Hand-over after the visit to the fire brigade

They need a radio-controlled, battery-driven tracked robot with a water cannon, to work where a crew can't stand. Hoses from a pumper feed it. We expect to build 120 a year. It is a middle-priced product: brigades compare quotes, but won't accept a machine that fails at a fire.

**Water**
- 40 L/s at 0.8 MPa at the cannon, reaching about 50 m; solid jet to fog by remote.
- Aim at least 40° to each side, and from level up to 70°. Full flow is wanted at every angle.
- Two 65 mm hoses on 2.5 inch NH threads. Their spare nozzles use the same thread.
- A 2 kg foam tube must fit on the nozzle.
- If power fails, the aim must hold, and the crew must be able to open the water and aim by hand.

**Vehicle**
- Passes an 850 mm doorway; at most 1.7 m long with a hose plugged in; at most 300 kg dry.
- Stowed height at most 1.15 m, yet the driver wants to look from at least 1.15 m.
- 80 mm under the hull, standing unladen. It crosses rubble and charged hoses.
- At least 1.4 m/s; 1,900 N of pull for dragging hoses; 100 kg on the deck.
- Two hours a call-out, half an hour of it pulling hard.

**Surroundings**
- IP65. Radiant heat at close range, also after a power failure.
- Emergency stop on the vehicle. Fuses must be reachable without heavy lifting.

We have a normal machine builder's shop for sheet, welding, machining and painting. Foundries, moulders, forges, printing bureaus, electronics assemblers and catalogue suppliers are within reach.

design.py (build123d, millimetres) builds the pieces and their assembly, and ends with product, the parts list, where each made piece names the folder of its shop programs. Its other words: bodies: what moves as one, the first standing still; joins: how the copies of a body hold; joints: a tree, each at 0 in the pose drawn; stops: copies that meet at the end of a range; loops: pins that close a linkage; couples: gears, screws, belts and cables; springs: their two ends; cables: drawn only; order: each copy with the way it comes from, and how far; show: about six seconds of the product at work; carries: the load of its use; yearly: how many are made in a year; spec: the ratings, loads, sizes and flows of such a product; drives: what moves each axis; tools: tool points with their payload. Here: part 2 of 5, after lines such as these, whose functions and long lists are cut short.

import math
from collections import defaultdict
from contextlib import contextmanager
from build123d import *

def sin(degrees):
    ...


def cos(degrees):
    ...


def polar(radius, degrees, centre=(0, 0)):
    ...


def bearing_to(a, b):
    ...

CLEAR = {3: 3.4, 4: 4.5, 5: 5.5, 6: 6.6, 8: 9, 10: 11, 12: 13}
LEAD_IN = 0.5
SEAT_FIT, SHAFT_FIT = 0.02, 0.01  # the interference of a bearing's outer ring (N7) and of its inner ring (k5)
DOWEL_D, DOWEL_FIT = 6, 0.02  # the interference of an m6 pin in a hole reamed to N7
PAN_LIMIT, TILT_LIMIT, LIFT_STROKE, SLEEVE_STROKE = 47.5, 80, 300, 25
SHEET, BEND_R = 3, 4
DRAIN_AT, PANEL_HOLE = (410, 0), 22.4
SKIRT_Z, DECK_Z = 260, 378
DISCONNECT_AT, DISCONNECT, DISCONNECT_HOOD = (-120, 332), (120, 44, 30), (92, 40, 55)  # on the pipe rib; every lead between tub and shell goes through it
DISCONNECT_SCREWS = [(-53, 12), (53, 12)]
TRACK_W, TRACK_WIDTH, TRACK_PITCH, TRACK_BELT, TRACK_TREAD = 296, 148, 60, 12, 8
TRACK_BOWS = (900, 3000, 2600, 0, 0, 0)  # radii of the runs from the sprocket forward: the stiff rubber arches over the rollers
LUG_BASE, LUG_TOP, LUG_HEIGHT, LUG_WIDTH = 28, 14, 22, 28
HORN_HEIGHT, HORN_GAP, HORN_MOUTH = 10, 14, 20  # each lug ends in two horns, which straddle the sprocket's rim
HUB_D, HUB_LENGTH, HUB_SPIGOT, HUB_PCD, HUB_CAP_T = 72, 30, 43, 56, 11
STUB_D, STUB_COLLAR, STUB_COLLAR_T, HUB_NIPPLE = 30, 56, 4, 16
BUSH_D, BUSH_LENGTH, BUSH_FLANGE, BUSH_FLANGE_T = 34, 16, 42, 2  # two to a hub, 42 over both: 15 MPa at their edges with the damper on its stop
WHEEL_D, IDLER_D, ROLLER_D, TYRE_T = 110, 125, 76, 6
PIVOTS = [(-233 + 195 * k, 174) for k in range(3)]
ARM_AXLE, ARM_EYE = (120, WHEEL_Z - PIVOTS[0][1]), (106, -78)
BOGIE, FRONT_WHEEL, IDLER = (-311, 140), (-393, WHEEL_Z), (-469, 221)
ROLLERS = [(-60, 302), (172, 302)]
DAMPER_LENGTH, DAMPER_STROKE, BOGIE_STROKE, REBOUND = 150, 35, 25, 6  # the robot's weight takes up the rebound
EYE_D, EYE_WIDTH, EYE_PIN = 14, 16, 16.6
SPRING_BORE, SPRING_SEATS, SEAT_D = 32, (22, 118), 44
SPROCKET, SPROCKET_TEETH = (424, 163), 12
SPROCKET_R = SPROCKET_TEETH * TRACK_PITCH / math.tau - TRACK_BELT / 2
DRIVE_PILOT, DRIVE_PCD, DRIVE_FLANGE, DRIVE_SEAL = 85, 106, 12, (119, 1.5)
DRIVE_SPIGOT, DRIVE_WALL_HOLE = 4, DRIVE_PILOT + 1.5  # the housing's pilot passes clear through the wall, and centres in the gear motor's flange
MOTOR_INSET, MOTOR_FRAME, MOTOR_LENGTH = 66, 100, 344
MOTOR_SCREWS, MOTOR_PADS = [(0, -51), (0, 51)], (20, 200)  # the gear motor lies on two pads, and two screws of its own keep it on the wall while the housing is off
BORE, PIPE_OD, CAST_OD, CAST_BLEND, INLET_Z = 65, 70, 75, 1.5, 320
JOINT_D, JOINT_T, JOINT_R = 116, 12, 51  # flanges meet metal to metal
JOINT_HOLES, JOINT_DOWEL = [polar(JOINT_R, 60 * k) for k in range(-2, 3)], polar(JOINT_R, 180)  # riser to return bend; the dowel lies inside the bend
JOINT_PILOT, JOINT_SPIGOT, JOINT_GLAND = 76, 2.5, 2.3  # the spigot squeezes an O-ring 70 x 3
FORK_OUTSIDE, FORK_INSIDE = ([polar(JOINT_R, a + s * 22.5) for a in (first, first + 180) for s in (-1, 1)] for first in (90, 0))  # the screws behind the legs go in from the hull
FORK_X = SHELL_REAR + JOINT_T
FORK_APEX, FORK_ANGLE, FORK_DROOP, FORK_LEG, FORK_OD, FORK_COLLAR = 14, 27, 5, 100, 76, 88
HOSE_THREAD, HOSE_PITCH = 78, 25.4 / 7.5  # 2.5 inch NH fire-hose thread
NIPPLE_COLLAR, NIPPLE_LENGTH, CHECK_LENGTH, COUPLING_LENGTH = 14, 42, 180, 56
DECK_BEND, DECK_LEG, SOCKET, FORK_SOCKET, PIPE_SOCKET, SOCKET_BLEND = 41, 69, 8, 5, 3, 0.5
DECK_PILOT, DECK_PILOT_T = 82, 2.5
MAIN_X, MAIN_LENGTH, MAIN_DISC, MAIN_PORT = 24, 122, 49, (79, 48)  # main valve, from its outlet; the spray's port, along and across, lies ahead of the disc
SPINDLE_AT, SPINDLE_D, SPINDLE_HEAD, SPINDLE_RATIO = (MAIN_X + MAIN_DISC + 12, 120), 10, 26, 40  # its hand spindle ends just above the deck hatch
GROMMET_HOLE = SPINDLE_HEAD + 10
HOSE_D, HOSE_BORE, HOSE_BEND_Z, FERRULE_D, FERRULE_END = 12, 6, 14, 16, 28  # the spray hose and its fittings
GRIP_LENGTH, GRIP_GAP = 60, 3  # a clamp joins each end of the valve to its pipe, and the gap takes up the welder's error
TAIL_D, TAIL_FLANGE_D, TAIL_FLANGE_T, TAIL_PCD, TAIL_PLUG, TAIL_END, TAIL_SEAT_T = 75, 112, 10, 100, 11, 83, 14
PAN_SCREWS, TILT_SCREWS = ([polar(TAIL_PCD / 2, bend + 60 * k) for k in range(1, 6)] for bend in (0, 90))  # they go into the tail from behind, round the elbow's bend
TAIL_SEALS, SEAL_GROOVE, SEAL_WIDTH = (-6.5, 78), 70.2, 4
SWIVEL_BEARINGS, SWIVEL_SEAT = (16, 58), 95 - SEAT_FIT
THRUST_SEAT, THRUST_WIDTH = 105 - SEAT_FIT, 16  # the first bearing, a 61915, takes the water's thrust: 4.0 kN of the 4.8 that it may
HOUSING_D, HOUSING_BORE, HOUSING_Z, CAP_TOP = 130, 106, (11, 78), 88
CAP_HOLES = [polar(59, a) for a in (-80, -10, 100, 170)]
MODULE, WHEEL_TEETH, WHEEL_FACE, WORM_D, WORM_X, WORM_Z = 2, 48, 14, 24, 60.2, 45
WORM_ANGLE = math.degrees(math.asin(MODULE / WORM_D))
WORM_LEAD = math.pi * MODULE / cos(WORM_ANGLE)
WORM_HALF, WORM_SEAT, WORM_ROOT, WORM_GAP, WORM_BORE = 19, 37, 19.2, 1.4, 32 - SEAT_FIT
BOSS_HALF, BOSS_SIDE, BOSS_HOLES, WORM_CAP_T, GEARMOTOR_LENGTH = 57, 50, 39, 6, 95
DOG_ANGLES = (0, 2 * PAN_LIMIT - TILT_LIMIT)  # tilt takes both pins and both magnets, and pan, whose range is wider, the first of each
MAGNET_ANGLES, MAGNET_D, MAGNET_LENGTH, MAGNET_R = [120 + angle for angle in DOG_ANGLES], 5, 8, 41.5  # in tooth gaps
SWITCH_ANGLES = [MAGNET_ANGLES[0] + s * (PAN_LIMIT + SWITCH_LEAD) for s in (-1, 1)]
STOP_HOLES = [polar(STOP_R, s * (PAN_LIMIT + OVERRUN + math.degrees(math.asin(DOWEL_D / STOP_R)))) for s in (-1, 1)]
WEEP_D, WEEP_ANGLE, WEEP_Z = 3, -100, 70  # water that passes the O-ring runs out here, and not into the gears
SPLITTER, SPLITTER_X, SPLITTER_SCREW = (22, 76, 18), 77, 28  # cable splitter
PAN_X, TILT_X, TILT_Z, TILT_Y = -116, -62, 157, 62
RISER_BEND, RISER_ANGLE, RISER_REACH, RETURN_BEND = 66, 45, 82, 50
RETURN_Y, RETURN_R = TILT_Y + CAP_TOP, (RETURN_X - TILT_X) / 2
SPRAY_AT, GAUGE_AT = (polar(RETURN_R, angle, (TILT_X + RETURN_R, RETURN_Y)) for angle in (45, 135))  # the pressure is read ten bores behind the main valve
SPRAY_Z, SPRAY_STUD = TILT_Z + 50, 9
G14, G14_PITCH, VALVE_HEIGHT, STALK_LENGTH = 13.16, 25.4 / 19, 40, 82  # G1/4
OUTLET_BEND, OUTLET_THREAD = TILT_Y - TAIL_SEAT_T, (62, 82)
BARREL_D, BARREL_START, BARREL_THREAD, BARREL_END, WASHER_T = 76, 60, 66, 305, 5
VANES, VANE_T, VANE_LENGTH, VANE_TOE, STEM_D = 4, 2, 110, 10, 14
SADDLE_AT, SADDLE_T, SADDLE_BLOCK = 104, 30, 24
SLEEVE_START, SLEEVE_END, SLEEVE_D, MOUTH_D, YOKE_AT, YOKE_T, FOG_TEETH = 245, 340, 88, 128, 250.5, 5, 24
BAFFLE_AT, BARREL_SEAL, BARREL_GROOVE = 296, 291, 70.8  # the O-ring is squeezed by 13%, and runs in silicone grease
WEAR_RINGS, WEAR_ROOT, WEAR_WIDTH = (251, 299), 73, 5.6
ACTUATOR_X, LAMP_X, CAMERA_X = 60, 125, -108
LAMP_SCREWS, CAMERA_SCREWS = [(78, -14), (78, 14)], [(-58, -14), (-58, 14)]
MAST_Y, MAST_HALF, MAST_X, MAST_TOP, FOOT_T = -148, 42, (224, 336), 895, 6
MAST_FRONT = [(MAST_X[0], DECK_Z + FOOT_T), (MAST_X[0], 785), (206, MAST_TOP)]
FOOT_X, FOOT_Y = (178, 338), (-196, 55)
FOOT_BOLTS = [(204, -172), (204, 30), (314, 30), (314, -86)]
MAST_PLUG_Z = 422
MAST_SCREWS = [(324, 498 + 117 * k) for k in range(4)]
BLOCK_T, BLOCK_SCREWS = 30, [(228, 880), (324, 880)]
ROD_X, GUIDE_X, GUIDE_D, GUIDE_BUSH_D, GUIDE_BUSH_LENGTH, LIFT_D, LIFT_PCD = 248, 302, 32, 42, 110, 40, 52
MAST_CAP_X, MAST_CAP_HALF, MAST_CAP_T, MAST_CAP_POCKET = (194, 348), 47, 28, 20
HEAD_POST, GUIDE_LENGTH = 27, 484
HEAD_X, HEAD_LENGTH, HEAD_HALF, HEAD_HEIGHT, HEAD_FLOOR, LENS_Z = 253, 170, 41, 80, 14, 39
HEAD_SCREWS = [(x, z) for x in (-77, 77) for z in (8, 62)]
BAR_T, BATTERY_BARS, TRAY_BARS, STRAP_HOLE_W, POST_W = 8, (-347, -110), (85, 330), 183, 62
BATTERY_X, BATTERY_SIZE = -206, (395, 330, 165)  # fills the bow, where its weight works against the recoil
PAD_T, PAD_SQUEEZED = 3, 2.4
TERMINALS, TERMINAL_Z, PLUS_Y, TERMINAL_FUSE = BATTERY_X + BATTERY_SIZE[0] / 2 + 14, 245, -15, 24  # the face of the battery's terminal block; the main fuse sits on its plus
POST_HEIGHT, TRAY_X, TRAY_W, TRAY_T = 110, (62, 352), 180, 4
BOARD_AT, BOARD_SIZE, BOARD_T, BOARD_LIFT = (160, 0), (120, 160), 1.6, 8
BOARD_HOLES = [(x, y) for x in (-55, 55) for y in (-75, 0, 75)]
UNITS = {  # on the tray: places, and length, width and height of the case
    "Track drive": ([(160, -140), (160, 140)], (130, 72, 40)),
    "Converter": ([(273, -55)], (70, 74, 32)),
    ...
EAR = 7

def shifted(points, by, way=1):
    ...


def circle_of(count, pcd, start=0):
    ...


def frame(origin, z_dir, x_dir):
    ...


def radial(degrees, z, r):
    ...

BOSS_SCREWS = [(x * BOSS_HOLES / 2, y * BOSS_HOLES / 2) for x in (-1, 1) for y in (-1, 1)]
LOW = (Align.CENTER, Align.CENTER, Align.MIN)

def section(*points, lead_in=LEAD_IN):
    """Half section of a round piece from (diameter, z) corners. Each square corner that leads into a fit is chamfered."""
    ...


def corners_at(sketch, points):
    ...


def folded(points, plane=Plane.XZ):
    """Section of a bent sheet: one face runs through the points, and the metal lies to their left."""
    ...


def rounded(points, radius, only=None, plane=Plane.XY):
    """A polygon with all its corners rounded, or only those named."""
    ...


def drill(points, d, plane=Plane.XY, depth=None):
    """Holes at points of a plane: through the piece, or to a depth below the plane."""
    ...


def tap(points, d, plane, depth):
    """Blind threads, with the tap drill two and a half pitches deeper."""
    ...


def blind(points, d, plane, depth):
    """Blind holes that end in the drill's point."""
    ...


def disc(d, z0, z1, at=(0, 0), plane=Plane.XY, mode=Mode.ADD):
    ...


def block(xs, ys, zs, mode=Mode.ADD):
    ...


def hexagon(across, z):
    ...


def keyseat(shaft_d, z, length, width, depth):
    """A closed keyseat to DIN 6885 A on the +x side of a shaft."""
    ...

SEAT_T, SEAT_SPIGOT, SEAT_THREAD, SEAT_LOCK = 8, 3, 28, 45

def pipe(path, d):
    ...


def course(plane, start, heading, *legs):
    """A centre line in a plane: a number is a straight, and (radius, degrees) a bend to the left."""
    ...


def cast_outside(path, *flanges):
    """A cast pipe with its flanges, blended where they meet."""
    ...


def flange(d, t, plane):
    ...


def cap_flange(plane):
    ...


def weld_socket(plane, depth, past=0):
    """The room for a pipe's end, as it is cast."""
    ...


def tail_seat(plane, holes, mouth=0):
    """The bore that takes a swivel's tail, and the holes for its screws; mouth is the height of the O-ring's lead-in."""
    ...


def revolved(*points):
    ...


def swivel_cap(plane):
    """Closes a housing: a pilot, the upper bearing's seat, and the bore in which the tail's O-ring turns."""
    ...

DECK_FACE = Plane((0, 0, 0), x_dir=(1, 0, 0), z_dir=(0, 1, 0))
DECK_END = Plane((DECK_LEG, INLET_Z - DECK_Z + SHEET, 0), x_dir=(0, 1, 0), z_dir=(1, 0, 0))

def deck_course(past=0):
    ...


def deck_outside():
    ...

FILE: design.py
def make_deck_elbow():
    # hangs under the deck and takes the pan tail; its pilot lines the deck's hole, so that the O-ring meets no cut edge
    with BuildPart() as p:
        add(deck_outside())
        add(pipe(deck_course(1), BORE), mode=Mode.SUBTRACT)
        add(DECK_FACE.location * revolved((0, 0), (DECK_PILOT, 0), (DECK_PILOT, DECK_PILOT_T - LEAD_IN), (DECK_PILOT - 2 * LEAD_IN, DECK_PILOT_T), (0, DECK_PILOT_T)))
        tail_seat(DECK_FACE, PAN_SCREWS, DECK_PILOT_T)
        add(weld_socket(DECK_END, SOCKET), mode=Mode.SUBTRACT)
    return p.part


SPOOL_X = (PAN_X + DECK_LEG - SOCKET + SOCKET_BLEND, MAIN_X - GRIP_GAP)
PIPE_X = (MAIN_X + MAIN_LENGTH + GRIP_GAP, FORK_X + PIPE_SOCKET)


def make_spool():
    return ring(BORE, PIPE_OD, SPOOL_X[1] - SPOOL_X[0])


def make_pipe():
    return ring(BORE, PIPE_OD, PIPE_X[1] - PIPE_X[0])


def make_inlet_pad():
    # a dry mount for the fork: it centres the pipe, and is recessed for the pipe's weld
    with BuildPart() as p:
        revolve(section((PIPE_OD + 0.4, 0), (JOINT_D, 0), (JOINT_D, JOINT_T), (80, JOINT_T), (80, 6), (PIPE_OD + 0.4, 6)))
        drill(FORK_OUTSIDE, 6)
        drill(FORK_INSIDE, CLEAR[6])
    return p.part


FORK_FACE = Plane((0, 0, 0), x_dir=(0, -1, 0), z_dir=(-1, 0, 0))
FORK_LEGS = [Plane(Pos(FORK_APEX, 0, 0) * Rot(0, FORK_DROOP, 0) * Rot(0, 0, s * FORK_ANGLE) * Rot(0, 90, 0)) for s in (-1, 1)]


def fork_body(d, ball, past=0):
    with BuildPart() as p:
        with Locations((FORK_APEX, 0, 0)):
            Sphere(ball / 2, rotation=(0, 90, 0))
        for leg in FORK_LEGS:
            disc(d, 0, FORK_LEG + past, plane=leg)
        split(bisect_by=Plane.YZ.offset(1))
    return p.part


def fork_collar(leg):
    return leg.location * revolved((0, FORK_LEG - 14), (FORK_OD - 1, FORK_LEG - 14), (FORK_COLLAR, FORK_LEG - 6), (FORK_COLLAR, FORK_LEG), (0, FORK_LEG))


def fork_outside():
    with BuildPart() as p:
        add(fork_body(FORK_OD, FORK_OD + 5))
        disc(JOINT_D, -JOINT_T, 0, plane=FORK_FACE)
        fillet(p.faces().filter_by(Plane.YZ).sort_by(Axis.X)[1].inner_wires()[0].edges(), CAST_BLEND)
        for leg in FORK_LEGS:
            add(fork_collar(leg))
        fillet([e for e in p.edges().filter_by(GeomType.ELLIPSE) if abs(e.center().Y) < 0.01], CAST_BLEND)  # the crotch
    return p.part


def make_fork():
    with BuildPart() as p:
        add(fork_outside())
        add(fork_body(BORE, BORE + 3, 1), mode=Mode.SUBTRACT)
        drill([(0, 0)], BORE, FORK_FACE, FORK_APEX - 2)
        drill([(0, 0)], PIPE_OD + 0.2, FORK_FACE, PIPE_SOCKET)
        drill(FORK_OUTSIDE, CLEAR[6], FORK_FACE, JOINT_T)
        drill(FORK_INSIDE, 6, FORK_FACE, JOINT_T)
        for leg in FORK_LEGS:
            add(weld_socket(leg.offset(FORK_LEG), FORK_SOCKET), mode=Mode.SUBTRACT)
    return p.part


NIPPLE_THREAD = (NIPPLE_COLLAR + 6, NIPPLE_LENGTH)


def make_nipple():
    a, b = NIPPLE_THREAD
    with BuildPart() as p:
        revolve(section((BORE, SOCKET_BLEND - FORK_SOCKET), (PIPE_OD, SOCKET_BLEND - FORK_SOCKET), (PIPE_OD, 0), (FORK_COLLAR, 0), (FORK_COLLAR, NIPPLE_COLLAR), (73, NIPPLE_COLLAR), (73, a),
                        (HOSE_THREAD, a), (HOSE_THREAD, b - 2), (HOSE_THREAD - 4, b), (BORE, b)))
    return p.part


RISER_CAP = Plane(frame((0, 0, 0), (0, 1, 0), (-1, 0, 0)) * Rot(0, 0, -RISER_ANGLE))
RISER_END = Plane((-RISER_REACH, TILT_Z, 0), x_dir=(0, 0, -1), z_dir=(-1, 0, 0))


def riser_course(before=0, past=0):
    return course(Plane.XY, (0, CAP_TOP - before), 90, TILT_Z - RISER_BEND - CAP_TOP + before, (RISER_BEND, 90), RISER_REACH - RISER_BEND + past)


def riser_outside():
    return cast_outside(riser_course(), cap_flange(RISER_CAP), flange(JOINT_D, JOINT_T, RISER_END))


def make_riser_elbow():
    with BuildPart() as p:
        add(riser_outside())
        add(pipe(riser_course(0, 1), BORE), mode=Mode.SUBTRACT)
        swivel_cap(RISER_CAP)
        seat, floor = JOINT_PILOT + 0.1, -JOINT_SPIGOT - JOINT_GLAND
        add(RISER_END.location * revolved((0, floor), (seat, floor), (seat, -LEAD_IN), (seat + 2 * LEAD_IN, 0), (0, 0)), mode=Mode.SUBTRACT)
        drill(JOINT_HOLES, 6, RISER_END, JOINT_T)
        drill([JOINT_DOWEL], 5, RISER_END, JOINT_T)
    return p.part


RETURN_FACE = Plane((*polar(RISER_REACH, RISER_ANGLE), 0), x_dir=(*polar(1, RISER_ANGLE - 90), 0), z_dir=(*polar(-1, RISER_ANGLE), 0))
RETURN_CAP = Plane((TILT_X, TILT_Y, 0), x_dir=(-sin(PAN_LIMIT), 0, -cos(PAN_LIMIT)), z_dir=(0, 1, 0))  # a level jet lies at one end of the swivel's range


def return_course(before=0, past=0):
    straight = RETURN_Y - polar(RETURN_BEND, RISER_ANGLE + 90, polar(RISER_REACH + JOINT_T, RISER_ANGLE))[1]
    legs = [JOINT_T + before, (RETURN_BEND, 90 - RISER_ANGLE), straight, (RETURN_R, 180), *([past] if past else [])]
    return course(Plane.XY, polar(RISER_REACH - before, RISER_ANGLE), RISER_ANGLE, *legs)


SPRAY_BOSS, GAUGE_BOSS = (Plane((*at, SPRAY_Z - TILT_Z)) for at in (SPRAY_AT, GAUGE_AT))


def return_outside():
    with BuildPart() as p:
        add(cast_outside(return_course(), cap_flange(RETURN_CAP), flange(JOINT_D, JOINT_T, RETURN_FACE)))
        for boss in (SPRAY_BOSS, GAUGE_BOSS):
            disc(26, -25, 0, plane=boss)
            fillet(p.edges(Select.NEW), CAST_BLEND)
    return p.part


def make_return_bend():
    with BuildPart() as p:
        add(return_outside())
        add(RETURN_FACE.location * revolved((0, 0), (JOINT_PILOT, 0), (JOINT_PILOT, JOINT_SPIGOT - LEAD_IN), (JOINT_PILOT - 2 * LEAD_IN, JOINT_SPIGOT), (0, JOINT_SPIGOT)))
        add(pipe(return_course(JOINT_SPIGOT + 1), BORE), mode=Mode.SUBTRACT)
        swivel_cap(RETURN_CAP)
        drill(JOINT_HOLES, CLEAR[6], RETURN_FACE, JOINT_T)
        drill([JOINT_DOWEL], 5.2, RETURN_FACE, JOINT_T)
        drill([(0, 0)], G14, GAUGE_BOSS, 25)
        tap([(0, 0)], 8, SPRAY_BOSS, SPRAY_STUD + 0.5)  # blind: it only carries the spray valve
    return p.part


OUTLET_FACE = Plane((0, TILT_Y, 0), x_dir=(0, 0, -1), z_dir=(0, 1, 0))


def outlet_course(past=0):
    return course(Plane.XY, (0, TILT_Y + past), -90, TAIL_SEAT_T + past, (OUTLET_BEND, 90), OUTLET_THREAD[1] - OUTLET_BEND + past)


def outlet_outside(stock=0):
    start, end = OUTLET_THREAD
    with BuildPart() as p:
        add(cast_outside(outlet_course(), flange(TAIL_FLANGE_D, TAIL_SEAT_T, OUTLET_FACE)))
        d = HOSE_THREAD + 2 * stock
        add(Plane.YZ.location * revolved((0, start - 6), (HOSE_THREAD - 6, start - 6), (d, start + 2 * stock), (d, end + stock), (0, end + stock)))
    return p.part


def make_outlet_elbow():
    with BuildPart() as p:
        add(outlet_outside())
        add(pipe(outlet_course(1), BORE), mode=Mode.SUBTRACT)
        tail_seat(OUTLET_FACE, [(-x, -y) for x, y in TILT_SCREWS])
    return p.part


# ---------------------------------------------------------------- swivel

def groove(d, root, z, width):
    return [(d, z - width / 2), (root, z - width / 2), (root, z + width / 2), (d, z + width / 2)]


CLIP_Z, CLIP_T = SWIVEL_BEARINGS[1] + 10, 2.5
DOG_SEATS, PIN_DEPTH = [radial(angle, TAIL_FLANGE_T / 2, TAIL_FLANGE_D / 2) for angle in DOG_ANGLES], 12


def make_swivel_tail():
    # seats for a 61915 and a 61815 bearing, a DIN 471 circlip and two O-rings 70 x 3
    land, seat = TAIL_D - 0.05, TAIL_D + SHAFT_FIT
    with BuildPart() as p:
        revolve(section((BORE, -TAIL_PLUG), (land, -TAIL_PLUG), *groove(land, SEAL_GROOVE, TAIL_SEALS[0], SEAL_WIDTH), (land, 0), (TAIL_FLANGE_D, 0),
                        (TAIL_FLANGE_D, TAIL_FLANGE_T), (83, TAIL_FLANGE_T), (83, SWIVEL_BEARINGS[0]), (seat, SWIVEL_BEARINGS[0]), (seat, CLIP_Z), (72, CLIP_Z),
                        (72, CLIP_Z + CLIP_T + 0.1), (land, CLIP_Z + CLIP_T + 0.1), *groove(land, SEAL_GROOVE, TAIL_SEALS[1], SEAL_WIDTH), (land, TAIL_END), (BORE, TAIL_END)))
        drill(PAN_SCREWS + TILT_SCREWS, 6)
        keyseat(TAIL_D, WORM_Z, 18, 6, 2.2)
        for face in DOG_SEATS:
            blind([(0, 0)], DOWEL_D, face, PIN_DEPTH)
    return p.part


BOSS_ENDS = [Plane((WORM_X, s * BOSS_HALF, WORM_Z), x_dir=(1, 0, 0), z_dir=(0, s, 0)) for s in (-1, 1)]
SPLITTER_SEATS = [Plane((SPLITTER_X, 0, z), x_dir=(1, 0, 0), z_dir=(0, 0, s)) for z, s in zip(HOUSING_Z, (-1, 1))]
HOUSING_FOOT = Plane((0, 0, HOUSING_Z[0]), x_dir=(1, 0, 0), z_dir=(0, 0, -1))
SPLITTER_HOLES = [(0, -SPLITTER_SCREW), (0, SPLITTER_SCREW)]
HOUSING_BORES = [(HOUSING_BORE, SWIVEL_BEARINGS[0] + THRUST_WIDTH), (THRUST_SEAT, SWIVEL_BEARINGS[0]), (97, HOUSING_Z[0])]  # diameter and floor
BOSS_BACK = WORM_X + BOSS_SIDE / 2 + 3
GREASE_SEAT = radial(0, WORM_Z, BOSS_BACK)


def housing_outline():
    with BuildSketch() as sketch:
        Circle(HOUSING_D / 2)
        with Locations(((BOSS_BACK + 10) / 2, 0)):
            Rectangle(BOSS_BACK - 10, 2 * BOSS_HALF)
        fillet([v for v in sketch.vertices() if 10 < v.X < WORM_X and abs(v.Y) > 1], 12)
        fillet([v for v in sketch.vertices() if v.X > WORM_X], 3)
    return sketch.sketch


def make_swivel_housing():
    bottom, top = HOUSING_Z
    with BuildPart() as p:
        extrude(Pos(0, 0, bottom) * housing_outline(), amount=top - bottom)
        for d, floor in HOUSING_BORES:
            disc(d, floor, top, mode=Mode.SUBTRACT)
        drill([(0, 0)], WORM_BORE, BOSS_ENDS[0])  # two 6201-2RS bearings
        tap(CAP_HOLES, 6, Plane.XY.offset(top), 12)
        for face in SPLITTER_SEATS:
            tap(SPLITTER_HOLES, 4, face, 9)
        for end in BOSS_ENDS:
            tap(BOSS_SCREWS, 4, end, 11.5)
        for angle in SWITCH_ANGLES:
            drill([(0, 0)], 8, radial(angle, WORM_Z, HOUSING_D / 2), 14)
        drill([(0, 0)], 8, GREASE_SEAT, 14)  # M8 x 1, over the worm
        drill([(0, 0)], WEEP_D, radial(WEEP_ANGLE, WEEP_Z, HOUSING_D / 2), 14)
        blind([(x, -y) for x, y in STOP_HOLES], DOWEL_D, HOUSING_FOOT, PIN_DEPTH - 1)
    return p.part


WHEEL_PITCH_R = MODULE * WHEEL_TEETH / cos(WORM_ANGLE) / 2
WHEEL_BACKLASH, WHEEL_KEYWAY = 0.1, TAIL_D / 2 + 2


def worm_wheel_blank():
    half, d = (SWIVEL_BEARINGS[1] - SWIVEL_BEARINGS[0] - THRUST_WIDTH) / 2, 2 * (WHEEL_PITCH_R + MODULE)
    side = [(TAIL_D + 0.1, half), (83, half), (83, half - 1), (88, half - 1), (88, WHEEL_FACE / 2), (d, WHEEL_FACE / 2)]
    with BuildPart() as p:
        revolve(section(*side, *[(q, -z) for q, z in side[::-1]]))
    return p.part


def make_worm_wheel():
    """Involute teeth, slanted by the worm's lead angle; a tooth gap lies on +x in the middle plane."""
    # hobbed straight through, without a throat, and run in on its hardened worm
    pressure = math.atan(math.tan(math.radians(20)) / cos(WORM_ANGLE))
    base = WHEEL_PITCH_R * math.cos(pressure)
    involute = lambda a: math.tan(a) - a
    half_gap = lambda r: math.degrees(math.pi / 2 / WHEEL_TEETH + WHEEL_BACKLASH / 2 / WHEEL_PITCH_R + involute(math.acos(base / r)) - involute(pressure))
    radii = [WHEEL_PITCH_R - 1.25 * MODULE, WHEEL_PITCH_R, WHEEL_PITCH_R + MODULE + 0.3]
    length = WHEEL_FACE + 1
    twist = math.degrees(length * math.tan(math.radians(WORM_ANGLE)) / WHEEL_PITCH_R)
    with BuildSketch(Plane.XY.offset(-length / 2)) as gap:
        with BuildLine():
            flanks = [[polar(r, s * half_gap(r) - twist / 2) for r in radii] for s in (-1, 1)]
            for flank in flanks:
                ThreePointArc(*flank)
            Line(flanks[0][0], flanks[1][0])
            Line(flanks[0][2], flanks[1][2])
        make_face()
    cutter = Solid.extrude_linear_with_rotation(gap.sketch.face(), (0, 0, -length / 2), (0, 0, length), twist)
    with BuildPart() as p:
        add(worm_wheel_blank())
        with PolarLocations(0, WHEEL_TEETH):
            add(cutter, mode=Mode.SUBTRACT)
        block((0, WHEEL_KEYWAY), (-3, 3), (-20, 20), Mode.SUBTRACT)
        for angle in MAGNET_ANGLES:  # between teeth that the worm never reaches
            add(radial(angle, 0, MAGNET_R).location * revolved((0, -1.5), (MAGNET_D + 0.1, 0), (MAGNET_D + 0.1, 10), (0, 10)), mode=Mode.SUBTRACT)
    return p.part


WORM_END, WORM_NOSE, KNOB_AT, KNOB_SCREW = WORM_SEAT + 16, -78, BOSS_HALF + WORM_CAP_T + 1, 6
WORM_NOSE_D, KNOB_FLAT, KNOB_FLAT_WIDTH = 9.96, 4.5, 6  # the flat for the knob's set screw, from the axis
TANG_T, TANG_PLAY, TANG_DEPTH = 4, 0.2, 6  # the gear motor's tang, and its slot in the worm
WORM_JOURNALS = [(WORM_NOSE_D, WORM_NOSE, -WORM_SEAT - 10), (12 + SHAFT_FIT, -WORM_SEAT - 10, -WORM_SEAT), (12 + SHAFT_FIT, WORM_SEAT, WORM_END)]  # diameter, from and to


def worm_blank(stock=0):
    d = WORM_D + 2 * MODULE
    nose, first, second = ([(size + 2 * stock, a), (size + 2 * stock, b)] for size, a, b in WORM_JOURNALS)
    with BuildPart() as p:
        revolve(section((0, WORM_NOSE), *nose, *first, (18, -WORM_SEAT), (18, -WORM_HALF), (d, -WORM_HALF), (d, WORM_HALF), (18, WORM_HALF), (18, WORM_SEAT), *second, (0, WORM_END)))
    return p.part


def make_worm():
    """Single start, right hand; the thread's groove lies on +x in the middle plane."""
    root, top, turns = WORM_ROOT / 2, WORM_D / 2 + MODULE + 0.5, 4
    slot, flat = TANG_T + TANG_PLAY, -KNOB_AT - KNOB_SCREW
    wide = WORM_GAP / 2 + (top - root) * math.tan(math.radians(20))
    with BuildSketch(Plane.XZ) as gap:
        Polygon((root, -WORM_GAP / 2), (top, -wide), (top, wide), (root, WORM_GAP / 2), align=None)
    one_turn = Solid.sweep(gap.sketch.face(), Wire([Edge.make_helix(WORM_LEAD, WORM_LEAD, root)]), is_frenet=True)
    with BuildPart() as p:
        add(worm_blank())
        for k in range(-turns, turns):
            add(Pos(0, 0, k * WORM_LEAD) * one_turn, mode=Mode.SUBTRACT)
        block((-7, 7), (-slot / 2, slot / 2), (WORM_END - TANG_DEPTH, WORM_END), Mode.SUBTRACT)  # slot for the gear motor's tang
        block((KNOB_FLAT, 7), (-7, 7), (flat - KNOB_FLAT_WIDTH / 2, flat + KNOB_FLAT_WIDTH / 2), Mode.SUBTRACT)
    return p.part


def worm_cap_outline():
    with BuildSketch() as sketch:
        RectangleRounded(BOSS_SIDE, BOSS_SIDE, 5)
    return sketch.sketch


WORM_PILOT = BOSS_HALF - WORM_SEAT - 10


def make_worm_cap():
    with BuildPart() as p:
        extrude(worm_cap_outline(), amount=WORM_CAP_T)
        disc(31.95, -WORM_PILOT, 0)
        disc(22, -WORM_PILOT, 0, mode=Mode.SUBTRACT)  # shaft seal 10 x 22 x 7
        drill([(0, 0)], 10.2)
        drill(BOSS_SCREWS, CLEAR[4])
    return p.part


KNOB_D, KNOB_LENGTH, KNOB_HEX, KNOB_NECK, KNOB_FLUTES, FLUTE_D, FLUTE_R = 36, 20, 22, 11, 8, 8, 20


def knob_blank():
    with BuildPart() as p:
        revolve(section((10, 0), (26, 0), (26, KNOB_NECK), (KNOB_D, KNOB_NECK), (KNOB_D, KNOB_LENGTH), (10, KNOB_LENGTH)))
    return p.part


def make_knob():
    """Turns the worm if the power fails: by its flutes, or under pressure with a 22 mm spanner on its neck."""
    with BuildPart() as p:
        add(knob_blank())
        with BuildSketch():
            Circle(KNOB_D / 2)
            RegularPolygon(KNOB_HEX / 2, 6, major_radius=False, rotation=30, mode=Mode.SUBTRACT)
        extrude(amount=KNOB_NECK, mode=Mode.SUBTRACT)
        drill(circle_of(KNOB_FLUTES, 2 * FLUTE_R), FLUTE_D)
        drill([(0, KNOB_SCREW)], 5, Plane.YZ.offset(12), 10)
    return p.part


# ---------------------------------------------------------------- nozzle, along z from the tilt axis

VANE_AT = OUTLET_THREAD[1] + WASHER_T
SPANNER_SEATS, SPANNER_D, SPANNER_DEPTH = [radial(45 + 90 * k, 96, 45) for k in range(4)], 6, 4


def barrel_blank():
    # the sleeve rides on two wear rings, and clears the barrel by 0.25 once both are anodised
    seat, d, step = BARREL_D - 0.08, BARREL_D - 0.3, SADDLE_AT + SADDLE_T + 2
    rear, front = (groove(d, WEAR_ROOT, z, WEAR_WIDTH + 0.2) for z in WEAR_RINGS)
    with BuildPart() as p:
        revolve(section((HOSE_THREAD, BARREL_THREAD), (HOSE_THREAD + 2, BARREL_THREAD - 1), (HOSE_THREAD + 2, BARREL_START), (90, BARREL_START), (90, SADDLE_AT),
                        (seat, SADDLE_AT), (seat, step), (d, step + 1), *rear, *groove(d, BARREL_GROOVE, BARREL_SEAL, SEAL_WIDTH), *front, (d, BARREL_END), (BORE, BARREL_END),
                        (BORE, VANE_AT + VANE_TOE), (69, VANE_AT + VANE_TOE), (69, VANE_AT), (HOSE_THREAD, VANE_AT)))
    return p.part


def make_barrel():
    with BuildPart() as p:
        add(barrel_blank())
        for face in SPANNER_SEATS:  # for a pin spanner
            blind([(0, 0)], SPANNER_D, face, SPANNER_DEPTH)
    return p.part


def make_vane():
    # four of them take the elbow's swirl out of the stream; their toes hold the stem against the barrel's shoulder
    root, tip, toe = STEM_D / 2, BORE / 2 - 0.15, 34.3
    with BuildPart() as p:
        with BuildSketch():
            Polygon((root, VANE_TOE), (root + VANE_TOE, 0), (toe, 0), (toe, VANE_TOE), (tip, VANE_TOE), (tip, VANE_LENGTH), (root, VANE_LENGTH), align=None)
        extrude(amount=VANE_T)
    return p.part


STEM_LENGTH = BAFFLE_AT - VANE_AT


def make_stem():
    with BuildPart() as p:
        revolve(section((0, 0), (4, 0), (STEM_D, 9), (STEM_D, STEM_LENGTH), *groove(10, 7.8, STEM_LENGTH + 1.5, 3)[1:], (10, STEM_LENGTH + 14), (0, STEM_LENGTH + 14)))
    return p.part


def make_baffle():
    # leaves a ring of 1,350 mm2 at the barrel's lip, in which the jet contracts to 1,000: 40 L/s at 0.8 MPa
    with BuildPart() as p:
        revolve(section((10, 0), (16, 0), (57, 15), (57, 23), (0, 23), (0, 16.5), (10, 16.5)))
        drill([(0, 0)], 8.5, Plane.XY.offset(20.3), 5)
    return p.part


FOG_GAP, FOG_DEPTH = 6, 4


def make_sleeve():
    with BuildPart() as p:
        revolve(section((BARREL_D, SLEEVE_START), (SLEEVE_D, SLEEVE_START), *groove(SLEEVE_D, 82, YOKE_AT + YOKE_T / 2, YOKE_T + 0.4), (SLEEVE_D, 300), (100, 320), (MOUTH_D, 333),
                        (MOUTH_D, SLEEVE_END), (112, SLEEVE_END), (112, SLEEVE_END - FOG_DEPTH), (BARREL_D, 325)))
        with Locations((0, 0, SLEEVE_END)):
            with PolarLocations(60, FOG_TEETH):
                Box(12, FOG_GAP, 2 * FOG_DEPTH - 1, mode=Mode.SUBTRACT)
    return p.part


def make_yoke():
    """Rides in the sleeve's groove."""
    with BuildPart() as p:
        extrude(rounded([(2, -52), (30, -52), (ACTUATOR_X + 12, -14), (ACTUATOR_X + 12, 14), (30, 52), (2, 52)], 4), amount=YOKE_T)
        drill([(0, 0)], 82.4)
        drill([(ACTUATOR_X, 0)], CLEAR[6])
    return p.part


def saddle_outline():
    with BuildSketch() as sketch:
        Circle(48)
        with Locations((9, 0)):
            RectangleRounded(154, 2 * SADDLE_BLOCK, 5)
        fillet([v for v in sketch.vertices() if abs(math.hypot(v.X, v.Y) - 48) < 0.01 and abs(abs(v.Y) - SADDLE_BLOCK) < 0.01], 12)
    return sketch.sketch


def make_saddle():
    """Carries the searchlight, the sleeve's actuator and the aiming camera on the barrel."""
    with BuildPart() as p:
        extrude(saddle_outline(), amount=SADDLE_T)
        drill([(0, 0)], BARREL_D)
        drill([(ACTUATOR_X, 0)], CLEAR[6])
        drill(LAMP_SCREWS + CAMERA_SCREWS, 6)
        for angle in (90, 270):
            drill([(0, 0)], 6, radial(angle, SADDLE_T / 2, 48), 12)
    return p.part


def make_stalk():
    with BuildPart() as p:
        revolve(section((6, -10), (G14, -10), *groove(G14, 11, -1.5, 3)[:3], (16, 0), (16, STALK_LENGTH), *groove(G14, 11, STALK_LENGTH + 1.5, 3)[1:], (G14, STALK_LENGTH + 10), (6, STALK_LENGTH + 10)))
    return p.part


JET_D, JET_ANGLE = 2.5, 35  # drilled through the threaded mouth


def make_sprinkler():
    """Four slanted jets strike the underside of the disc, and fall round the robot as an umbrella."""
    with BuildPart() as p:
        revolve(section((G14, 0), (20, 0), (20, 25), (60, 25), (60, 28), (52, 32), (0, 32), (0, 13), (G14, 13)))
        drill([(0, 0)], 11.8, Plane.XY.offset(17), 5)
        for angle in (0, 90, 180, 270):
            disc(JET_D, 11, 28, plane=Plane(Rot(0, 0, angle) * Pos(-4, 0, 0) * Rot(0, JET_ANGLE, 0)), mode=Mode.SUBTRACT)
    return p.part

# ---------------------------------------------------------------- mast

MAST_INSIDE = MAST_HALF - SHEET


def make_mast_foot():
    (x0, x1), (y0, y1) = FOOT_X, FOOT_Y
    with BuildPart() as p:
        extrude(rounded([(x0, y0), (x1, y0), (x1, y1), (x0, y1)], 5), amount=FOOT_T)
        drill(FOOT_BOLTS, CLEAR[8])
        with BuildSketch():  # window for the glands, and a slot that drains the column
            with Locations((GUIDE_X - 7, MAST_Y)):
                RectangleRounded(70, 54, 4)
            with Locations((x1, MAST_Y)):
                Rectangle(24, 6)
        extrude(amount=FOOT_T, mode=Mode.SUBTRACT)
    return p.part


def make_mast_side():
    with BuildPart() as p:
        extrude(rounded([*MAST_FRONT[::-1], (MAST_X[1], MAST_FRONT[0][1]), (MAST_X[1], MAST_TOP)], BEND_R, MAST_FRONT[1:2]), amount=SHEET)
        drill(MAST_SCREWS + BLOCK_SCREWS, CLEAR[5])
    return p.part


def make_mast_front():
    top = polar(0.5, bearing_to(MAST_FRONT[2], MAST_FRONT[1]), MAST_FRONT[2])
    with BuildPart() as p:
        extrude(folded([top, MAST_FRONT[1], MAST_FRONT[0]]), amount=MAST_INSIDE, both=True)
    return p.part


def make_mast_back():
    x, bottom = MAST_X[1], DECK_Z + FOOT_T + 1
    with BuildPart() as p:
        extrude(folded([(x - 24, -MAST_INSIDE), (x, -MAST_INSIDE), (x, MAST_INSIDE), (x - 24, MAST_INSIDE)], Plane.XY.offset(bottom)), amount=MAST_TOP - BLOCK_T - 1 - bottom)
        drill(MAST_SCREWS, CLEAR[5], Plane.XZ)
        drill([(0, MAST_PLUG_Z)], PANEL_HOLE, Plane.YZ.offset(x), SHEET)
    return p.part


def mast_block_outline():
    return rounded([(215, -MAST_INSIDE), (MAST_X[1], -MAST_INSIDE), (MAST_X[1], MAST_INSIDE), (215, MAST_INSIDE)], 2)


def make_mast_block():
    # closes the column, and holds the lift actuator and the guide bush
    with BuildPart() as p:
        extrude(mast_block_outline(), amount=BLOCK_T)
        drill([(ROD_X, 0)], LIFT_D + 0.2)
        drill([(GUIDE_X, 0)], GUIDE_BUSH_D)
        tap(shifted(circle_of(4, LIFT_PCD, 45), (ROD_X, 0)), 4, Plane.XY.offset(BLOCK_T), 10)
        for s in (-1, 1):
            tap([(-s * x, z - MAST_TOP + BLOCK_T) for x, z in BLOCK_SCREWS], 5, Plane((0, s * MAST_INSIDE, 0), x_dir=(-s, 0, 0), z_dir=(0, s, 0)), 11)
    return p.part


BUSH_CLIP = (39.5, 1.75)  # groove diameter and thickness of a circlip DIN 471 42


def make_guide_bush():
    # held in the mast block by its collar and a circlip
    d = GUIDE_BUSH_D + 0.08
    with BuildPart() as p:
        revolve(section((GUIDE_D + 0.3, -GUIDE_BUSH_LENGTH), (d - 0.5, -GUIDE_BUSH_LENGTH), *groove(d - 0.5, BUSH_CLIP[0], -BLOCK_T - 0.8, 2),
                        (d - 0.5, 1 - BLOCK_T), (d, 2 - BLOCK_T), (d, 0), (45, 0), (45, 3), (GUIDE_D + 0.3, 3)))
    return p.part


def make_guide_tube():
    return ring(GUIDE_D - 4, GUIDE_D, GUIDE_LENGTH)


def mast_cap_outline(wall=0):
    (x0, x1), y = MAST_CAP_X, MAST_CAP_HALF - wall
    return rounded([(x0 + wall, -y), (x1 - wall, -y), (x1 - wall, y), (x0 + wall, y)], 12 - wall)


def make_mast_cap():
    """Covers the column when the head is down."""
    with BuildPart() as p:
        extrude(mast_cap_outline(), amount=MAST_CAP_T)
        extrude(mast_cap_outline(3), amount=MAST_CAP_POCKET, mode=Mode.SUBTRACT)
        drill([(ROD_X, 0)], 10.2)
        drill([(GUIDE_X, 0)], GUIDE_D + 0.2)
    return p.part


HEAD_STUD = MAST_CAP_T - MAST_CAP_POCKET + 14


def make_head_post():
    with BuildPart() as p:
        revolve(section((0, -HEAD_STUD), (10, -HEAD_STUD), (10, 0), (24, 0), (24, HEAD_POST), (13.95, HEAD_POST), (13.95, HEAD_POST + HEAD_FLOOR), (0, HEAD_POST + HEAD_FLOOR)))
    return p.part


def head_outline():
    x, top = HEAD_LENGTH / 2, HEAD_HEIGHT
    crown = [(40, top + 1), (0, top - 8), (-40, top + 1)]
    with BuildSketch() as sketch:
        add(rounded([(-x, 0), (x, 0), (x, top - 11), *crown, (-x, top - 11)], 6, [(x, top - 11), (-x, top - 11)]))
        fillet(corners_at(sketch, crown), 30)
    return sketch.sketch


def head_room():
    x = HEAD_LENGTH / 2 - 14
    return rounded([(-x, HEAD_FLOOR), (x, HEAD_FLOOR), (x, HEAD_HEIGHT - 14), (-x, HEAD_HEIGHT - 14)], 11)


HEAD_WIDTH = 2 * HEAD_HALF - SHEET
HEAD_AXIS = HEAD_WIDTH - HEAD_HALF
HEAD_CROWN, CROWN_SEAT = Plane((0, HEAD_HEIGHT - 7.5, HEAD_AXIS), x_dir=(1, 0, 0), z_dir=(0, 1, 0)), 14  # a screw plugs the port through which the head is dried and leak-tested
HEAD_SEATS = [(ROD_X - HEAD_X, 14), (GUIDE_X - HEAD_X, GUIDE_D + 0.1)]


def make_head():
    """Lies on its side: y is up, and it is open at z = 0, where the cover goes."""
    back, floor = Plane((0, 0, 0), x_dir=(1, 0, 0), z_dir=(0, 0, -1)), Plane((0, 0, HEAD_AXIS), x_dir=(1, 0, 0), z_dir=(0, -1, 0))
    with BuildPart() as p:
        extrude(head_outline(), amount=HEAD_WIDTH)
        extrude(head_room(), amount=HEAD_WIDTH - 4, mode=Mode.SUBTRACT)
        drill([(LENS_Z, HEAD_AXIS)], 36, Plane.YZ)  # M36 x 1.5 for the cameras
        for x, d in HEAD_SEATS:
            drill([(x, 0)], d, floor, HEAD_FLOOR + 6)
            drill([(x, -HEAD_FLOOR / 2)], 6, back, HEAD_AXIS)
        tap([(x, -y) for x, y in HEAD_SCREWS], 4, back, 9)
        drill([(0, 0)], CROWN_SEAT, HEAD_CROWN.offset(3), 3)
        drill([(0, 0)], 8, HEAD_CROWN, 10)
    return p.part


def make_head_cover():
    with BuildPart() as p:
        extrude(head_outline(), amount=SHEET)
        drill(HEAD_SCREWS, CLEAR[4])
    return p.part


# ---------------------------------------------------------------- battery straps, tray and board

def make_battery_strap():
    w, top, foot = BATTERY_SIZE[1] / 2 + 1, BATTERY_SIZE[2] + PAD_SQUEEZED, STRAP_HOLE_W + 8
    with BuildPart() as p:
        extrude(folded([(-foot, 0), (-w, 0), (-w, top), (w, top), (w, 0), (foot, 0)], Plane.YZ), amount=15, both=True)
        drill([(0, -STRAP_HOLE_W), (0, STRAP_HOLE_W)], CLEAR[6])
    return p.part


def unit_ears(size):
    length, width, _ = size
    ys = (0,) if width < 50 else (12 - width / 2, width / 2 - 12)
    return [(s * (length / 2 + EAR), y) for s in (-1, 1) for y in ys]


def make_tray():
    (x0, x1), y = TRAY_X, TRAY_W
    with BuildPart() as p:
        extrude(rounded([(x0, -y), (x1, -y), (x1, y), (x0, y)], 8), amount=TRAY_T)
        drill([(x, s * POST_W) for x in TRAY_BARS for s in (-1, 1)], CLEAR[6])
        drill([q for spots, size in UNITS.values() for at in spots for q in shifted(unit_ears(size), at)], 4)
        drill(shifted(BOARD_HOLES, BOARD_AT), 3)
    return p.part


def make_control_board():
    with BuildPart() as p:
        block((-BOARD_SIZE[0] / 2, BOARD_SIZE[0] / 2), (-BOARD_SIZE[1] / 2, BOARD_SIZE[1] / 2), (0, BOARD_T))
        drill(BOARD_HOLES, 3.2)
    return p.part


# ---------------------------------------------------------------- standard parts and bought units

def ring(bore, d, length):
    with BuildPart() as p:
        disc(d, 0, length)
        drill([(0, 0)], bore)
    return p.part


KEY_SIZE = {3: 2.5, 4: 3, 5: 4, 6: 5, 8: 6, 10: 8, 12: 10}


def make_cap_screw(d, length):
    head = {3: 5.5, 4: 7, 5: 8.5, 6: 10, 8: 13, 10: 16, 12: 18}[d]  # ISO 4762
    with BuildPart() as p:
        revolve(section((0, -length), (d, -length), (d, 0), (head, 0), (head, 0.9 * d), (0.9 * head, d), (0, d), lead_in=0))
        extrude(hexagon(KEY_SIZE[d], 0.45 * d), amount=d, mode=Mode.SUBTRACT)
    return p.part


def make_button_screw(d, length, rim=0):
    head, high = {4: 7.6, 5: 9.5, 6: 10.5, 8: 14, 10: 17.5}[d], 0.55 * d  # ISO 7380
    collar = [(rim, 0), (rim, 1.5), (head, 1.5)] if rim else [(head, 0), (head, 0.15 * high)]
    with BuildPart() as p:
        revolve(section((0, -length), (d, -length), (d, 0), *collar, (0.8 * head, 0.6 * high), (0.45 * head, high), (0, high), lead_in=0))
        extrude(hexagon(0.6 * d, 0.4 * high), amount=d, mode=Mode.SUBTRACT)
    return p.part


def make_hexagon_screw(d, length):
    across, high = {8: (13, 5.3)}[d]  # ISO 4017
    with BuildPart() as p:
        revolve(section((0, -length), (d - 1.2, -length), (d, 0.6 - length), (d, 0), (0, 0), lead_in=0))
        extrude(hexagon(across, 0), amount=high)
    return p.part


def make_set_screw(d, length):
    with BuildPart() as p:
        revolve(section((0, -length), (d - 1.2, -length), (d, 0.6 - length), (d, 0), (0, 0), lead_in=0))
        extrude(hexagon(d / 2, -3), amount=3, mode=Mode.SUBTRACT)
    return p.part


def make_nut(d, across, high):
    with BuildPart() as p:
        extrude(hexagon(across, 0), amount=high)
        drill([(0, 0)], d)
    return p.part


def make_closed_nut(d, across, high):
    with BuildPart() as p:
        extrude(hexagon(across, 0), amount=high)
        disc(d, 0, high - 2, mode=Mode.SUBTRACT)
    return p.part


def make_standoff(d, across, length, stud):
    with BuildPart() as p:
        extrude(hexagon(across, 0), amount=length)
        disc(d, -stud, 0)
        drill([(0, 0)], d, Plane.XY.offset(length), min(2.5 * d, length - 1.5))
    return p.part


def make_key(width, high, length):
    with BuildPart() as p:
        with BuildSketch():
            SlotOverall(length, width)
        extrude(amount=high)
    return p.part


def make_dowel(d, length):
    with BuildPart() as p:
        revolve(section((0, -length), (d + DOWEL_FIT, -length), (d + DOWEL_FIT, 0), (0, 0)))
    return p.part


def make_grease_nipple():
    with BuildPart() as p:  # DIN 71412 A
        revolve(section((0, -5.5), (8, -5.5), (8, 0), (6, 3), (4.5, 6), (6.5, 7.5), (6.5, 8.5), (4, 10), (0, 10), lead_in=0))
        extrude(hexagon(9, 0), amount=3)
    return p.part


def make_o_ring(bore, cord):
    with BuildPart() as p:
        Torus((bore + cord) / 2, cord / 2)
    return p.part


def make_circlip(root, t, back, lug):
    """DIN 471: back and lug are its radial widths."""
    with BuildPart() as p:
        disc(root + 1.5 * back, 0, t, (-back / 4, 0))
        for s in (-1, 1):
            disc(lug + 1, 0, t, polar((root + lug - 1) / 2, s * math.degrees((lug + 3) / root)))
        disc(root, 0, t, mode=Mode.SUBTRACT)
        block((0, root), (-1.5, 1.5), (0, t), Mode.SUBTRACT)
    return p.part


def sealed_ring(lip, land, d, width):
    with BuildPart() as p:  # an outer ring with its seals, which stand back from the faces
        revolve(section((lip, 0.5), (land, 0.5), (land, 0), (d, 0), (d, width), (land, width), (land, width - 0.5), (lip, width - 0.5), lead_in=0))
    return p.part


def make_magnet():
    with BuildPart() as p:
        disc(MAGNET_D, 0, MAGNET_LENGTH)
    return p.part


def make_battery_pad():
    with BuildPart() as p:
        Box(28, BATTERY_SIZE[1] - 40, PAD_T, align=LOW)
    return p.part


def track_wheels():
    """Centre and radius of the wheels that shape the loop, in the order in which the track passes them."""
    return [(SPROCKET, SPROCKET_R), *[(at, ROLLER_D / 2) for at in ROLLERS[::-1]], (IDLER, IDLER_D / 2), (FRONT_WHEEL, WHEEL_D / 2), (shifted([ARM_AXLE], PIVOTS[-1])[0], WHEEL_D / 2)]


def track_runs():
    """For each run, the outward direction where it leaves one wheel and where it meets the next."""
    wheels, runs = track_wheels(), []
    for (a, ra), (b, rb), bow in zip(wheels, wheels[1:] + wheels[:1], TRACK_BOWS):
        way, gap = bearing_to(a, b), math.dist(a, b)
        if bow:
            lean = math.acos(((bow - ra) ** 2 + gap ** 2 - (bow - rb) ** 2) / (2 * (bow - ra) * gap))
            centre = polar(bow - ra, way + math.degrees(lean), a)
            runs.append((bearing_to(centre, a), bearing_to(centre, b)))
        else:
            runs.append((way - math.degrees(math.acos((ra - rb) / gap)),) * 2)
    return runs


def track_loop(out):
    """The edges of the loop that lies so far outside the wheels."""
    wheels, runs, edges = track_wheels(), track_runs(), []
    arc = lambda centre, r, a, b: Edge.make_three_point_arc(*(polar(r + out, angle, centre) for angle in (a, a + (b - a) % 360 / 2, b)))
    for k, ((centre, r), (leaves, meets), bow) in enumerate(zip(wheels, runs, TRACK_BOWS)):
        ahead, r_ahead = wheels[(k + 1) % len(wheels)]
        edges.append(arc(centre, r, runs[k - 1][1], leaves))
        edges.append(arc(polar(r - bow, leaves, centre), bow, leaves, meets) if bow else Edge.make_line(polar(r + out, leaves, centre), polar(r_ahead + out, meets, ahead)))
    return edges


def track_stations(phase):
    """A place on the pitch line for each link, with y pointing inward. Phase 0 starts where the track meets the sprocket."""
    edges = track_loop(TRACK_BELT / 2)
    total = sum(e.length for e in edges)
    links, out = round(total / TRACK_PITCH), []
    for link in range(links):
        run, k = (link + phase) * total / links, 0
        while run > edges[k].length:
            run, k = run - edges[k].length, k + 1
        way = edges[k] % (run / edges[k].length)
        out.append(Pos(edges[k] @ (run / edges[k].length)) * Rot(0, 0, math.degrees(math.atan2(way.Y, way.X))))
    return out


def track_lug():
    belt = TRACK_BELT / 2
    tip = belt + LUG_HEIGHT
    with BuildPart() as p:
        with BuildSketch():
            Polygon((-LUG_BASE / 2, 0), (LUG_BASE / 2, 0), (LUG_BASE / 2, belt), (LUG_TOP / 2, tip), (-LUG_TOP / 2, tip), (-LUG_BASE / 2, belt), align=None)
        extrude(amount=LUG_WIDTH / 2, both=True)
        with BuildSketch(Plane.ZY):
            Polygon((-HORN_GAP / 2, tip - HORN_HEIGHT), (HORN_GAP / 2, tip - HORN_HEIGHT), (HORN_MOUTH / 2, tip), (-HORN_MOUTH / 2, tip), align=None)
        extrude(amount=LUG_BASE / 2, both=True, mode=Mode.SUBTRACT)
    return p.part


def make_track():
    half, belt, lug = TRACK_WIDTH / 2, TRACK_BELT / 2, track_lug()
    inside, outside, tread = (Face(Wire(track_loop(out))) for out in (0, TRACK_BELT, TRACK_BELT + TRACK_TREAD))
    with BuildPart() as p:
        extrude(outside - inside, amount=half, both=True)
        with Locations(*track_stations(0)):
            add(lug)
        for phase, length, rows in ((0, 38, (-half, half - 48)), (0.5, 28, (-24,))):
            with BuildSketch() as cleats:
                with Locations(*track_stations(phase)):
                    Polygon((-length / 2 - 2, -1), (3 - length / 2, -belt - TRACK_TREAD - 1), (length / 2 - 3, -belt - TRACK_TREAD - 1), (length / 2 + 2, -1), align=None)
                add(tread, mode=Mode.INTERSECT)
            for z in rows:
                extrude(Pos(0, 0, z + 1) * cleats.sketch, amount=46, dir=(0, 0, 1))
    return p.part


def damper_eye(z):
    disc(EYE_D + 7, -EYE_WIDTH / 2, EYE_WIDTH / 2, (0, z), Plane.XZ)


PISTON_Z = (51, 56)


def make_damper_body(stroke):
    top, floor = PISTON_Z[1] + REBOUND, PISTON_Z[0] + REBOUND - stroke
    with BuildPart() as p:
        damper_eye(0)
        revolve(section((0, 7), (14, 7), (14, 12), (SEAT_THREAD, 13), (SEAT_THREAD, 36), (26, 37), (26, 70), (10.1, 70), (10.1, top), (18.1, top), (18.1, floor), (0, floor), lead_in=0))
        drill([(0, 0)], EYE_D, Plane.XZ)
    return p.part


def make_damper_rod():
    seat = SPRING_SEATS[1]
    with BuildPart() as p:
        damper_eye(DAMPER_LENGTH)
        revolve(section((0, PISTON_Z[0]), (18, PISTON_Z[0]), (18, PISTON_Z[1]), (10, PISTON_Z[1]), (10, seat - 4), (SPRING_BORE - 1, seat - 4), (SPRING_BORE - 1, seat), (SEAT_D, seat),
                        (SEAT_D, seat + 3), (14, seat + 7), (14, DAMPER_LENGTH - 7), (0, DAMPER_LENGTH - 7), lead_in=0))
        drill([(0, DAMPER_LENGTH)], EYE_D, Plane.XZ)
    return p.part


MOTOR_HUB = DRIVE_SPIGOT + 3


def make_track_motor():
    """Right-angle reducer, brushless motor, brake and encoder; the motor points along +x."""
    axis = Plane.YZ.shift_origin((0, 0, -MOTOR_INSET))
    with BuildPart() as p:
        disc(122, -14, 0)
        extrude(rounded([(-50, -50), (52, -50), (52, 50), (-50, 50)], 16, plane=Plane.XY.offset(-112)), amount=98)
        disc(84, 52, 118, plane=axis)
        with BuildSketch(axis.offset(118)):
            RectangleRounded(MOTOR_FRAME, MOTOR_FRAME, 14)
        extrude(amount=165)
        disc(94, 283, 322, plane=axis)
        disc(62, 322, MOTOR_LENGTH, plane=axis)
        floor = -DRIVE_SPIGOT - 0.2  # the recess centres the housing's pilot, and its floor stops the inner bearing's outer ring
        recess = revolved((0, 0), (DRIVE_PILOT + 1, 0), (DRIVE_PILOT, -LEAD_IN), (DRIVE_PILOT, floor), (62, floor), (62, -MOTOR_HUB), (0, -MOTOR_HUB))
        add(recess, mode=Mode.SUBTRACT)
        drill([(0, 0)], 45.1, depth=92)
        disc(60.2, -76.1, -55.9, mode=Mode.SUBTRACT)
        drill(circle_of(6, DRIVE_PCD), 8, depth=14)
        drill(MOTOR_SCREWS, 6, depth=12)
    return p.part


def make_track_motor_output():
    with BuildPart() as p:
        revolve(section((0, -92), (45, -92), (45, -MOTOR_HUB), (30, -MOTOR_HUB), (28, -MOTOR_HUB - 1), (28, -84), (0, -84), lead_in=0))
        add(Pos(0, 0, -76) * ring(45, 60, 20))
        block((0, 17.3), (-4, 4), (-84, 0), Mode.SUBTRACT)
    return p.part


def make_gear_motor():
    with BuildPart() as p:
        extrude(worm_cap_outline(), amount=WORM_CAP_T)
        revolve(section((22, -WORM_PILOT), (31.95, -WORM_PILOT), (31.95, 1), (42, 1), (42, 38), (40, 38), (40, 41), (42, 41), (42, GEARMOTOR_LENGTH - 2), (38, GEARMOTOR_LENGTH),
                        (20, GEARMOTOR_LENGTH), (20, GEARMOTOR_LENGTH - 2), (0, GEARMOTOR_LENGTH - 2), (0, 1), (22, 1), lead_in=0))
        drill([(0, 0)], 12.1, Plane.XY.offset(16), 17)
        disc(22, -1, 0.5, mode=Mode.SUBTRACT)
        drill(BOSS_SCREWS, CLEAR[4])
    return p.part


def make_gear_motor_output():
    tip = WORM_END - BOSS_HALF
    with BuildPart() as p:
        disc(12, tip + 0.5, 16)
        block((-5.6, 5.6), (-TANG_T / 2, TANG_T / 2), (tip + 0.5 - TANG_DEPTH, tip + 0.5))
    return p.part


def make_proximity_switch():
    with BuildPart() as p:
        disc(8, -13.5, 10)
        extrude(hexagon(12, 0.2), amount=3.5)
    return p.part


def make_splitter():
    with BuildPart() as p:
        Box(*SPLITTER, align=LOW)
        fillet(p.edges().filter_by(Axis.Z), 2)
        drill(SPLITTER_HOLES, CLEAR[4])
        drill(SPLITTER_HOLES, 8, Plane.XY.offset(SPLITTER[2]), 6)
    return p.part


def make_grommet():
    bore, d = SPINDLE_HEAD - 1.4, GROMMET_HOLE  # squeezed by an eighth
    with BuildPart() as p:
        revolve(section((bore, -2), (d, -2), (d + 3, 0), (d, 0), (d, SHEET), (d + 5, SHEET), (d + 5, SHEET + 2), (bore, SHEET + 2), lead_in=0))
    return p.part


def make_pivot_bush():
    with BuildPart() as p:
        revolve(section((STUB_D, BUSH_FLANGE_T - BUSH_LENGTH), (BUSH_D, BUSH_FLANGE_T - BUSH_LENGTH), (BUSH_D, 0), (BUSH_FLANGE, 0), (BUSH_FLANGE, BUSH_FLANGE_T), (STUB_D, BUSH_FLANGE_T)))
    return p.part


def make_v_ring():
    """Grips the hub's spigot; its lip presses on the stub's collar, at z = 0."""
    bore = HUB_SPIGOT - 1.5
    with BuildPart() as p:
        revolve(section((bore, 2.6), (51, -0.2), (53, -0.2), (53, 0.6), (46, 3.4), (52, 3.4), (52, 5), (49, 7), (bore, 7), lead_in=0))
    return p.part


def make_motor_pad():
    with BuildPart() as p:
        revolve(section((0, -15), (33.6, -15), (40, -12), (40, 0), (0, 0), lead_in=0))
    return p.part


def make_loom_socket():
    # M22 x 1 through the deck, and M23 x 1 for the plug's ring
    with BuildPart() as p:
        revolve(section((0, -24), (20, -24), (20, -12), (22, -12), (22, 0), (30, 0), (30, 3), (23, 3), (23, 14), (0, 14), lead_in=0))
    return p.part


LOOM_PLUG = 42


def make_loom_plug():
    with BuildPart() as p:
        revolve(section((23, 5), (28, 5), (28, 19), (26, 21), (26, 29), (19, 33), (19, LOOM_PLUG - 2), (16, LOOM_PLUG), (0, LOOM_PLUG), (0, 14), (23, 14), lead_in=0))
    return p.part


def disconnect_insert(play):
    """The plug's insert, keyed by one cut corner."""
    x, y = DISCONNECT_HOOD[0] / 2 - 6 + play, DISCONNECT_HOOD[1] / 2 - 6 + play
    return rounded([(-x, -y), (x, -y), (x, y - 6), (x - 6, y), (-x, y)], 2, plane=Plane.XY.offset(DISCONNECT[2]))


def make_shell_socket():
    with BuildPart() as p:
        Box(*DISCONNECT, align=LOW)
        fillet(p.edges().filter_by(Axis.Z), 3)
        extrude(disconnect_insert(0.1), amount=-14, mode=Mode.SUBTRACT)
        drill(DISCONNECT_SCREWS, CLEAR[4])
        drill(DISCONNECT_SCREWS, 8, Plane.XY.offset(DISCONNECT[2]), DISCONNECT[2] - 12)
    return p.part


def make_shell_plug():
    face, (length, width, _) = DISCONNECT[2], DISCONNECT_HOOD
    with BuildPart() as p:
        with Locations((0, 0, face)):
            Box(*DISCONNECT_HOOD, align=LOW)
        fillet(p.edges().filter_by(Axis.Z), 4)
        extrude(disconnect_insert(0), amount=-13)
        block((-30, 30), (width / 2, width / 2 + 8), (face + 2, face + 24))  # the lever that locks it
    return p.part


def make_terminal_fuse():
    with BuildPart() as p:
        revolve(section((0, -10), (8, -10), (8, 0), (TERMINAL_FUSE, 0), (TERMINAL_FUSE, TERMINAL_FUSE), (0, TERMINAL_FUSE), lead_in=0))
        extrude(hexagon(13, TERMINAL_FUSE), amount=6)
    return p.part


def hose_elbow(across, *stud):
    """A crimped elbow on a stud of (diameter, z) corners; its ferrule points along +x."""
    side = Plane.YZ.shift_origin((0, 0, HOSE_BEND_Z))
    with BuildPart() as p:
        revolve(section((0, stud[0][1]), *stud, (FERRULE_D + 2, 0), (FERRULE_D + 2, HOSE_BEND_Z + 10), (0, HOSE_BEND_Z + 10), lead_in=0))
        extrude(hexagon(across, 0), amount=5)
        disc(FERRULE_D, 0, FERRULE_END, plane=side)
        disc(HOSE_BORE, stud[0][1], HOSE_BEND_Z + 4, mode=Mode.SUBTRACT)
        disc(HOSE_BORE - 0.5, 0, FERRULE_END, plane=side, mode=Mode.SUBTRACT)
    return p.part


def make_hose_elbow():
    return hose_elbow(19, (G14, -10), (G14, 0))


def make_bulkhead():
    return hose_elbow(27, (FERRULE_D, -FERRULE_END), (FERRULE_D, -12), (22, -12), (22, 0))


def make_hose_end():
    with BuildPart() as p:
        revolve(section((0, -10), (G14, -10), (G14, 0), (FERRULE_D, 0), (FERRULE_D, FERRULE_END), (0, FERRULE_END), lead_in=0))
        extrude(hexagon(19, 0), amount=6)
        drill([(0, 0)], HOSE_BORE)
    return p.part


ACTUATOR_LENGTH = 88


def make_sleeve_actuator():
    with BuildPart() as p:
        with BuildSketch():
            RectangleRounded(28, 46, 7)
        extrude(amount=ACTUATOR_LENGTH)
        block((14, 16.5), (-19, 19), (6, ACTUATOR_LENGTH + 24))  # its cover reaches over the rod
        drill([(0, 0)], 12.1, Plane.XY.offset(ACTUATOR_LENGTH), 68)
        disc(6, 0, 14, mode=Mode.SUBTRACT)
    return p.part
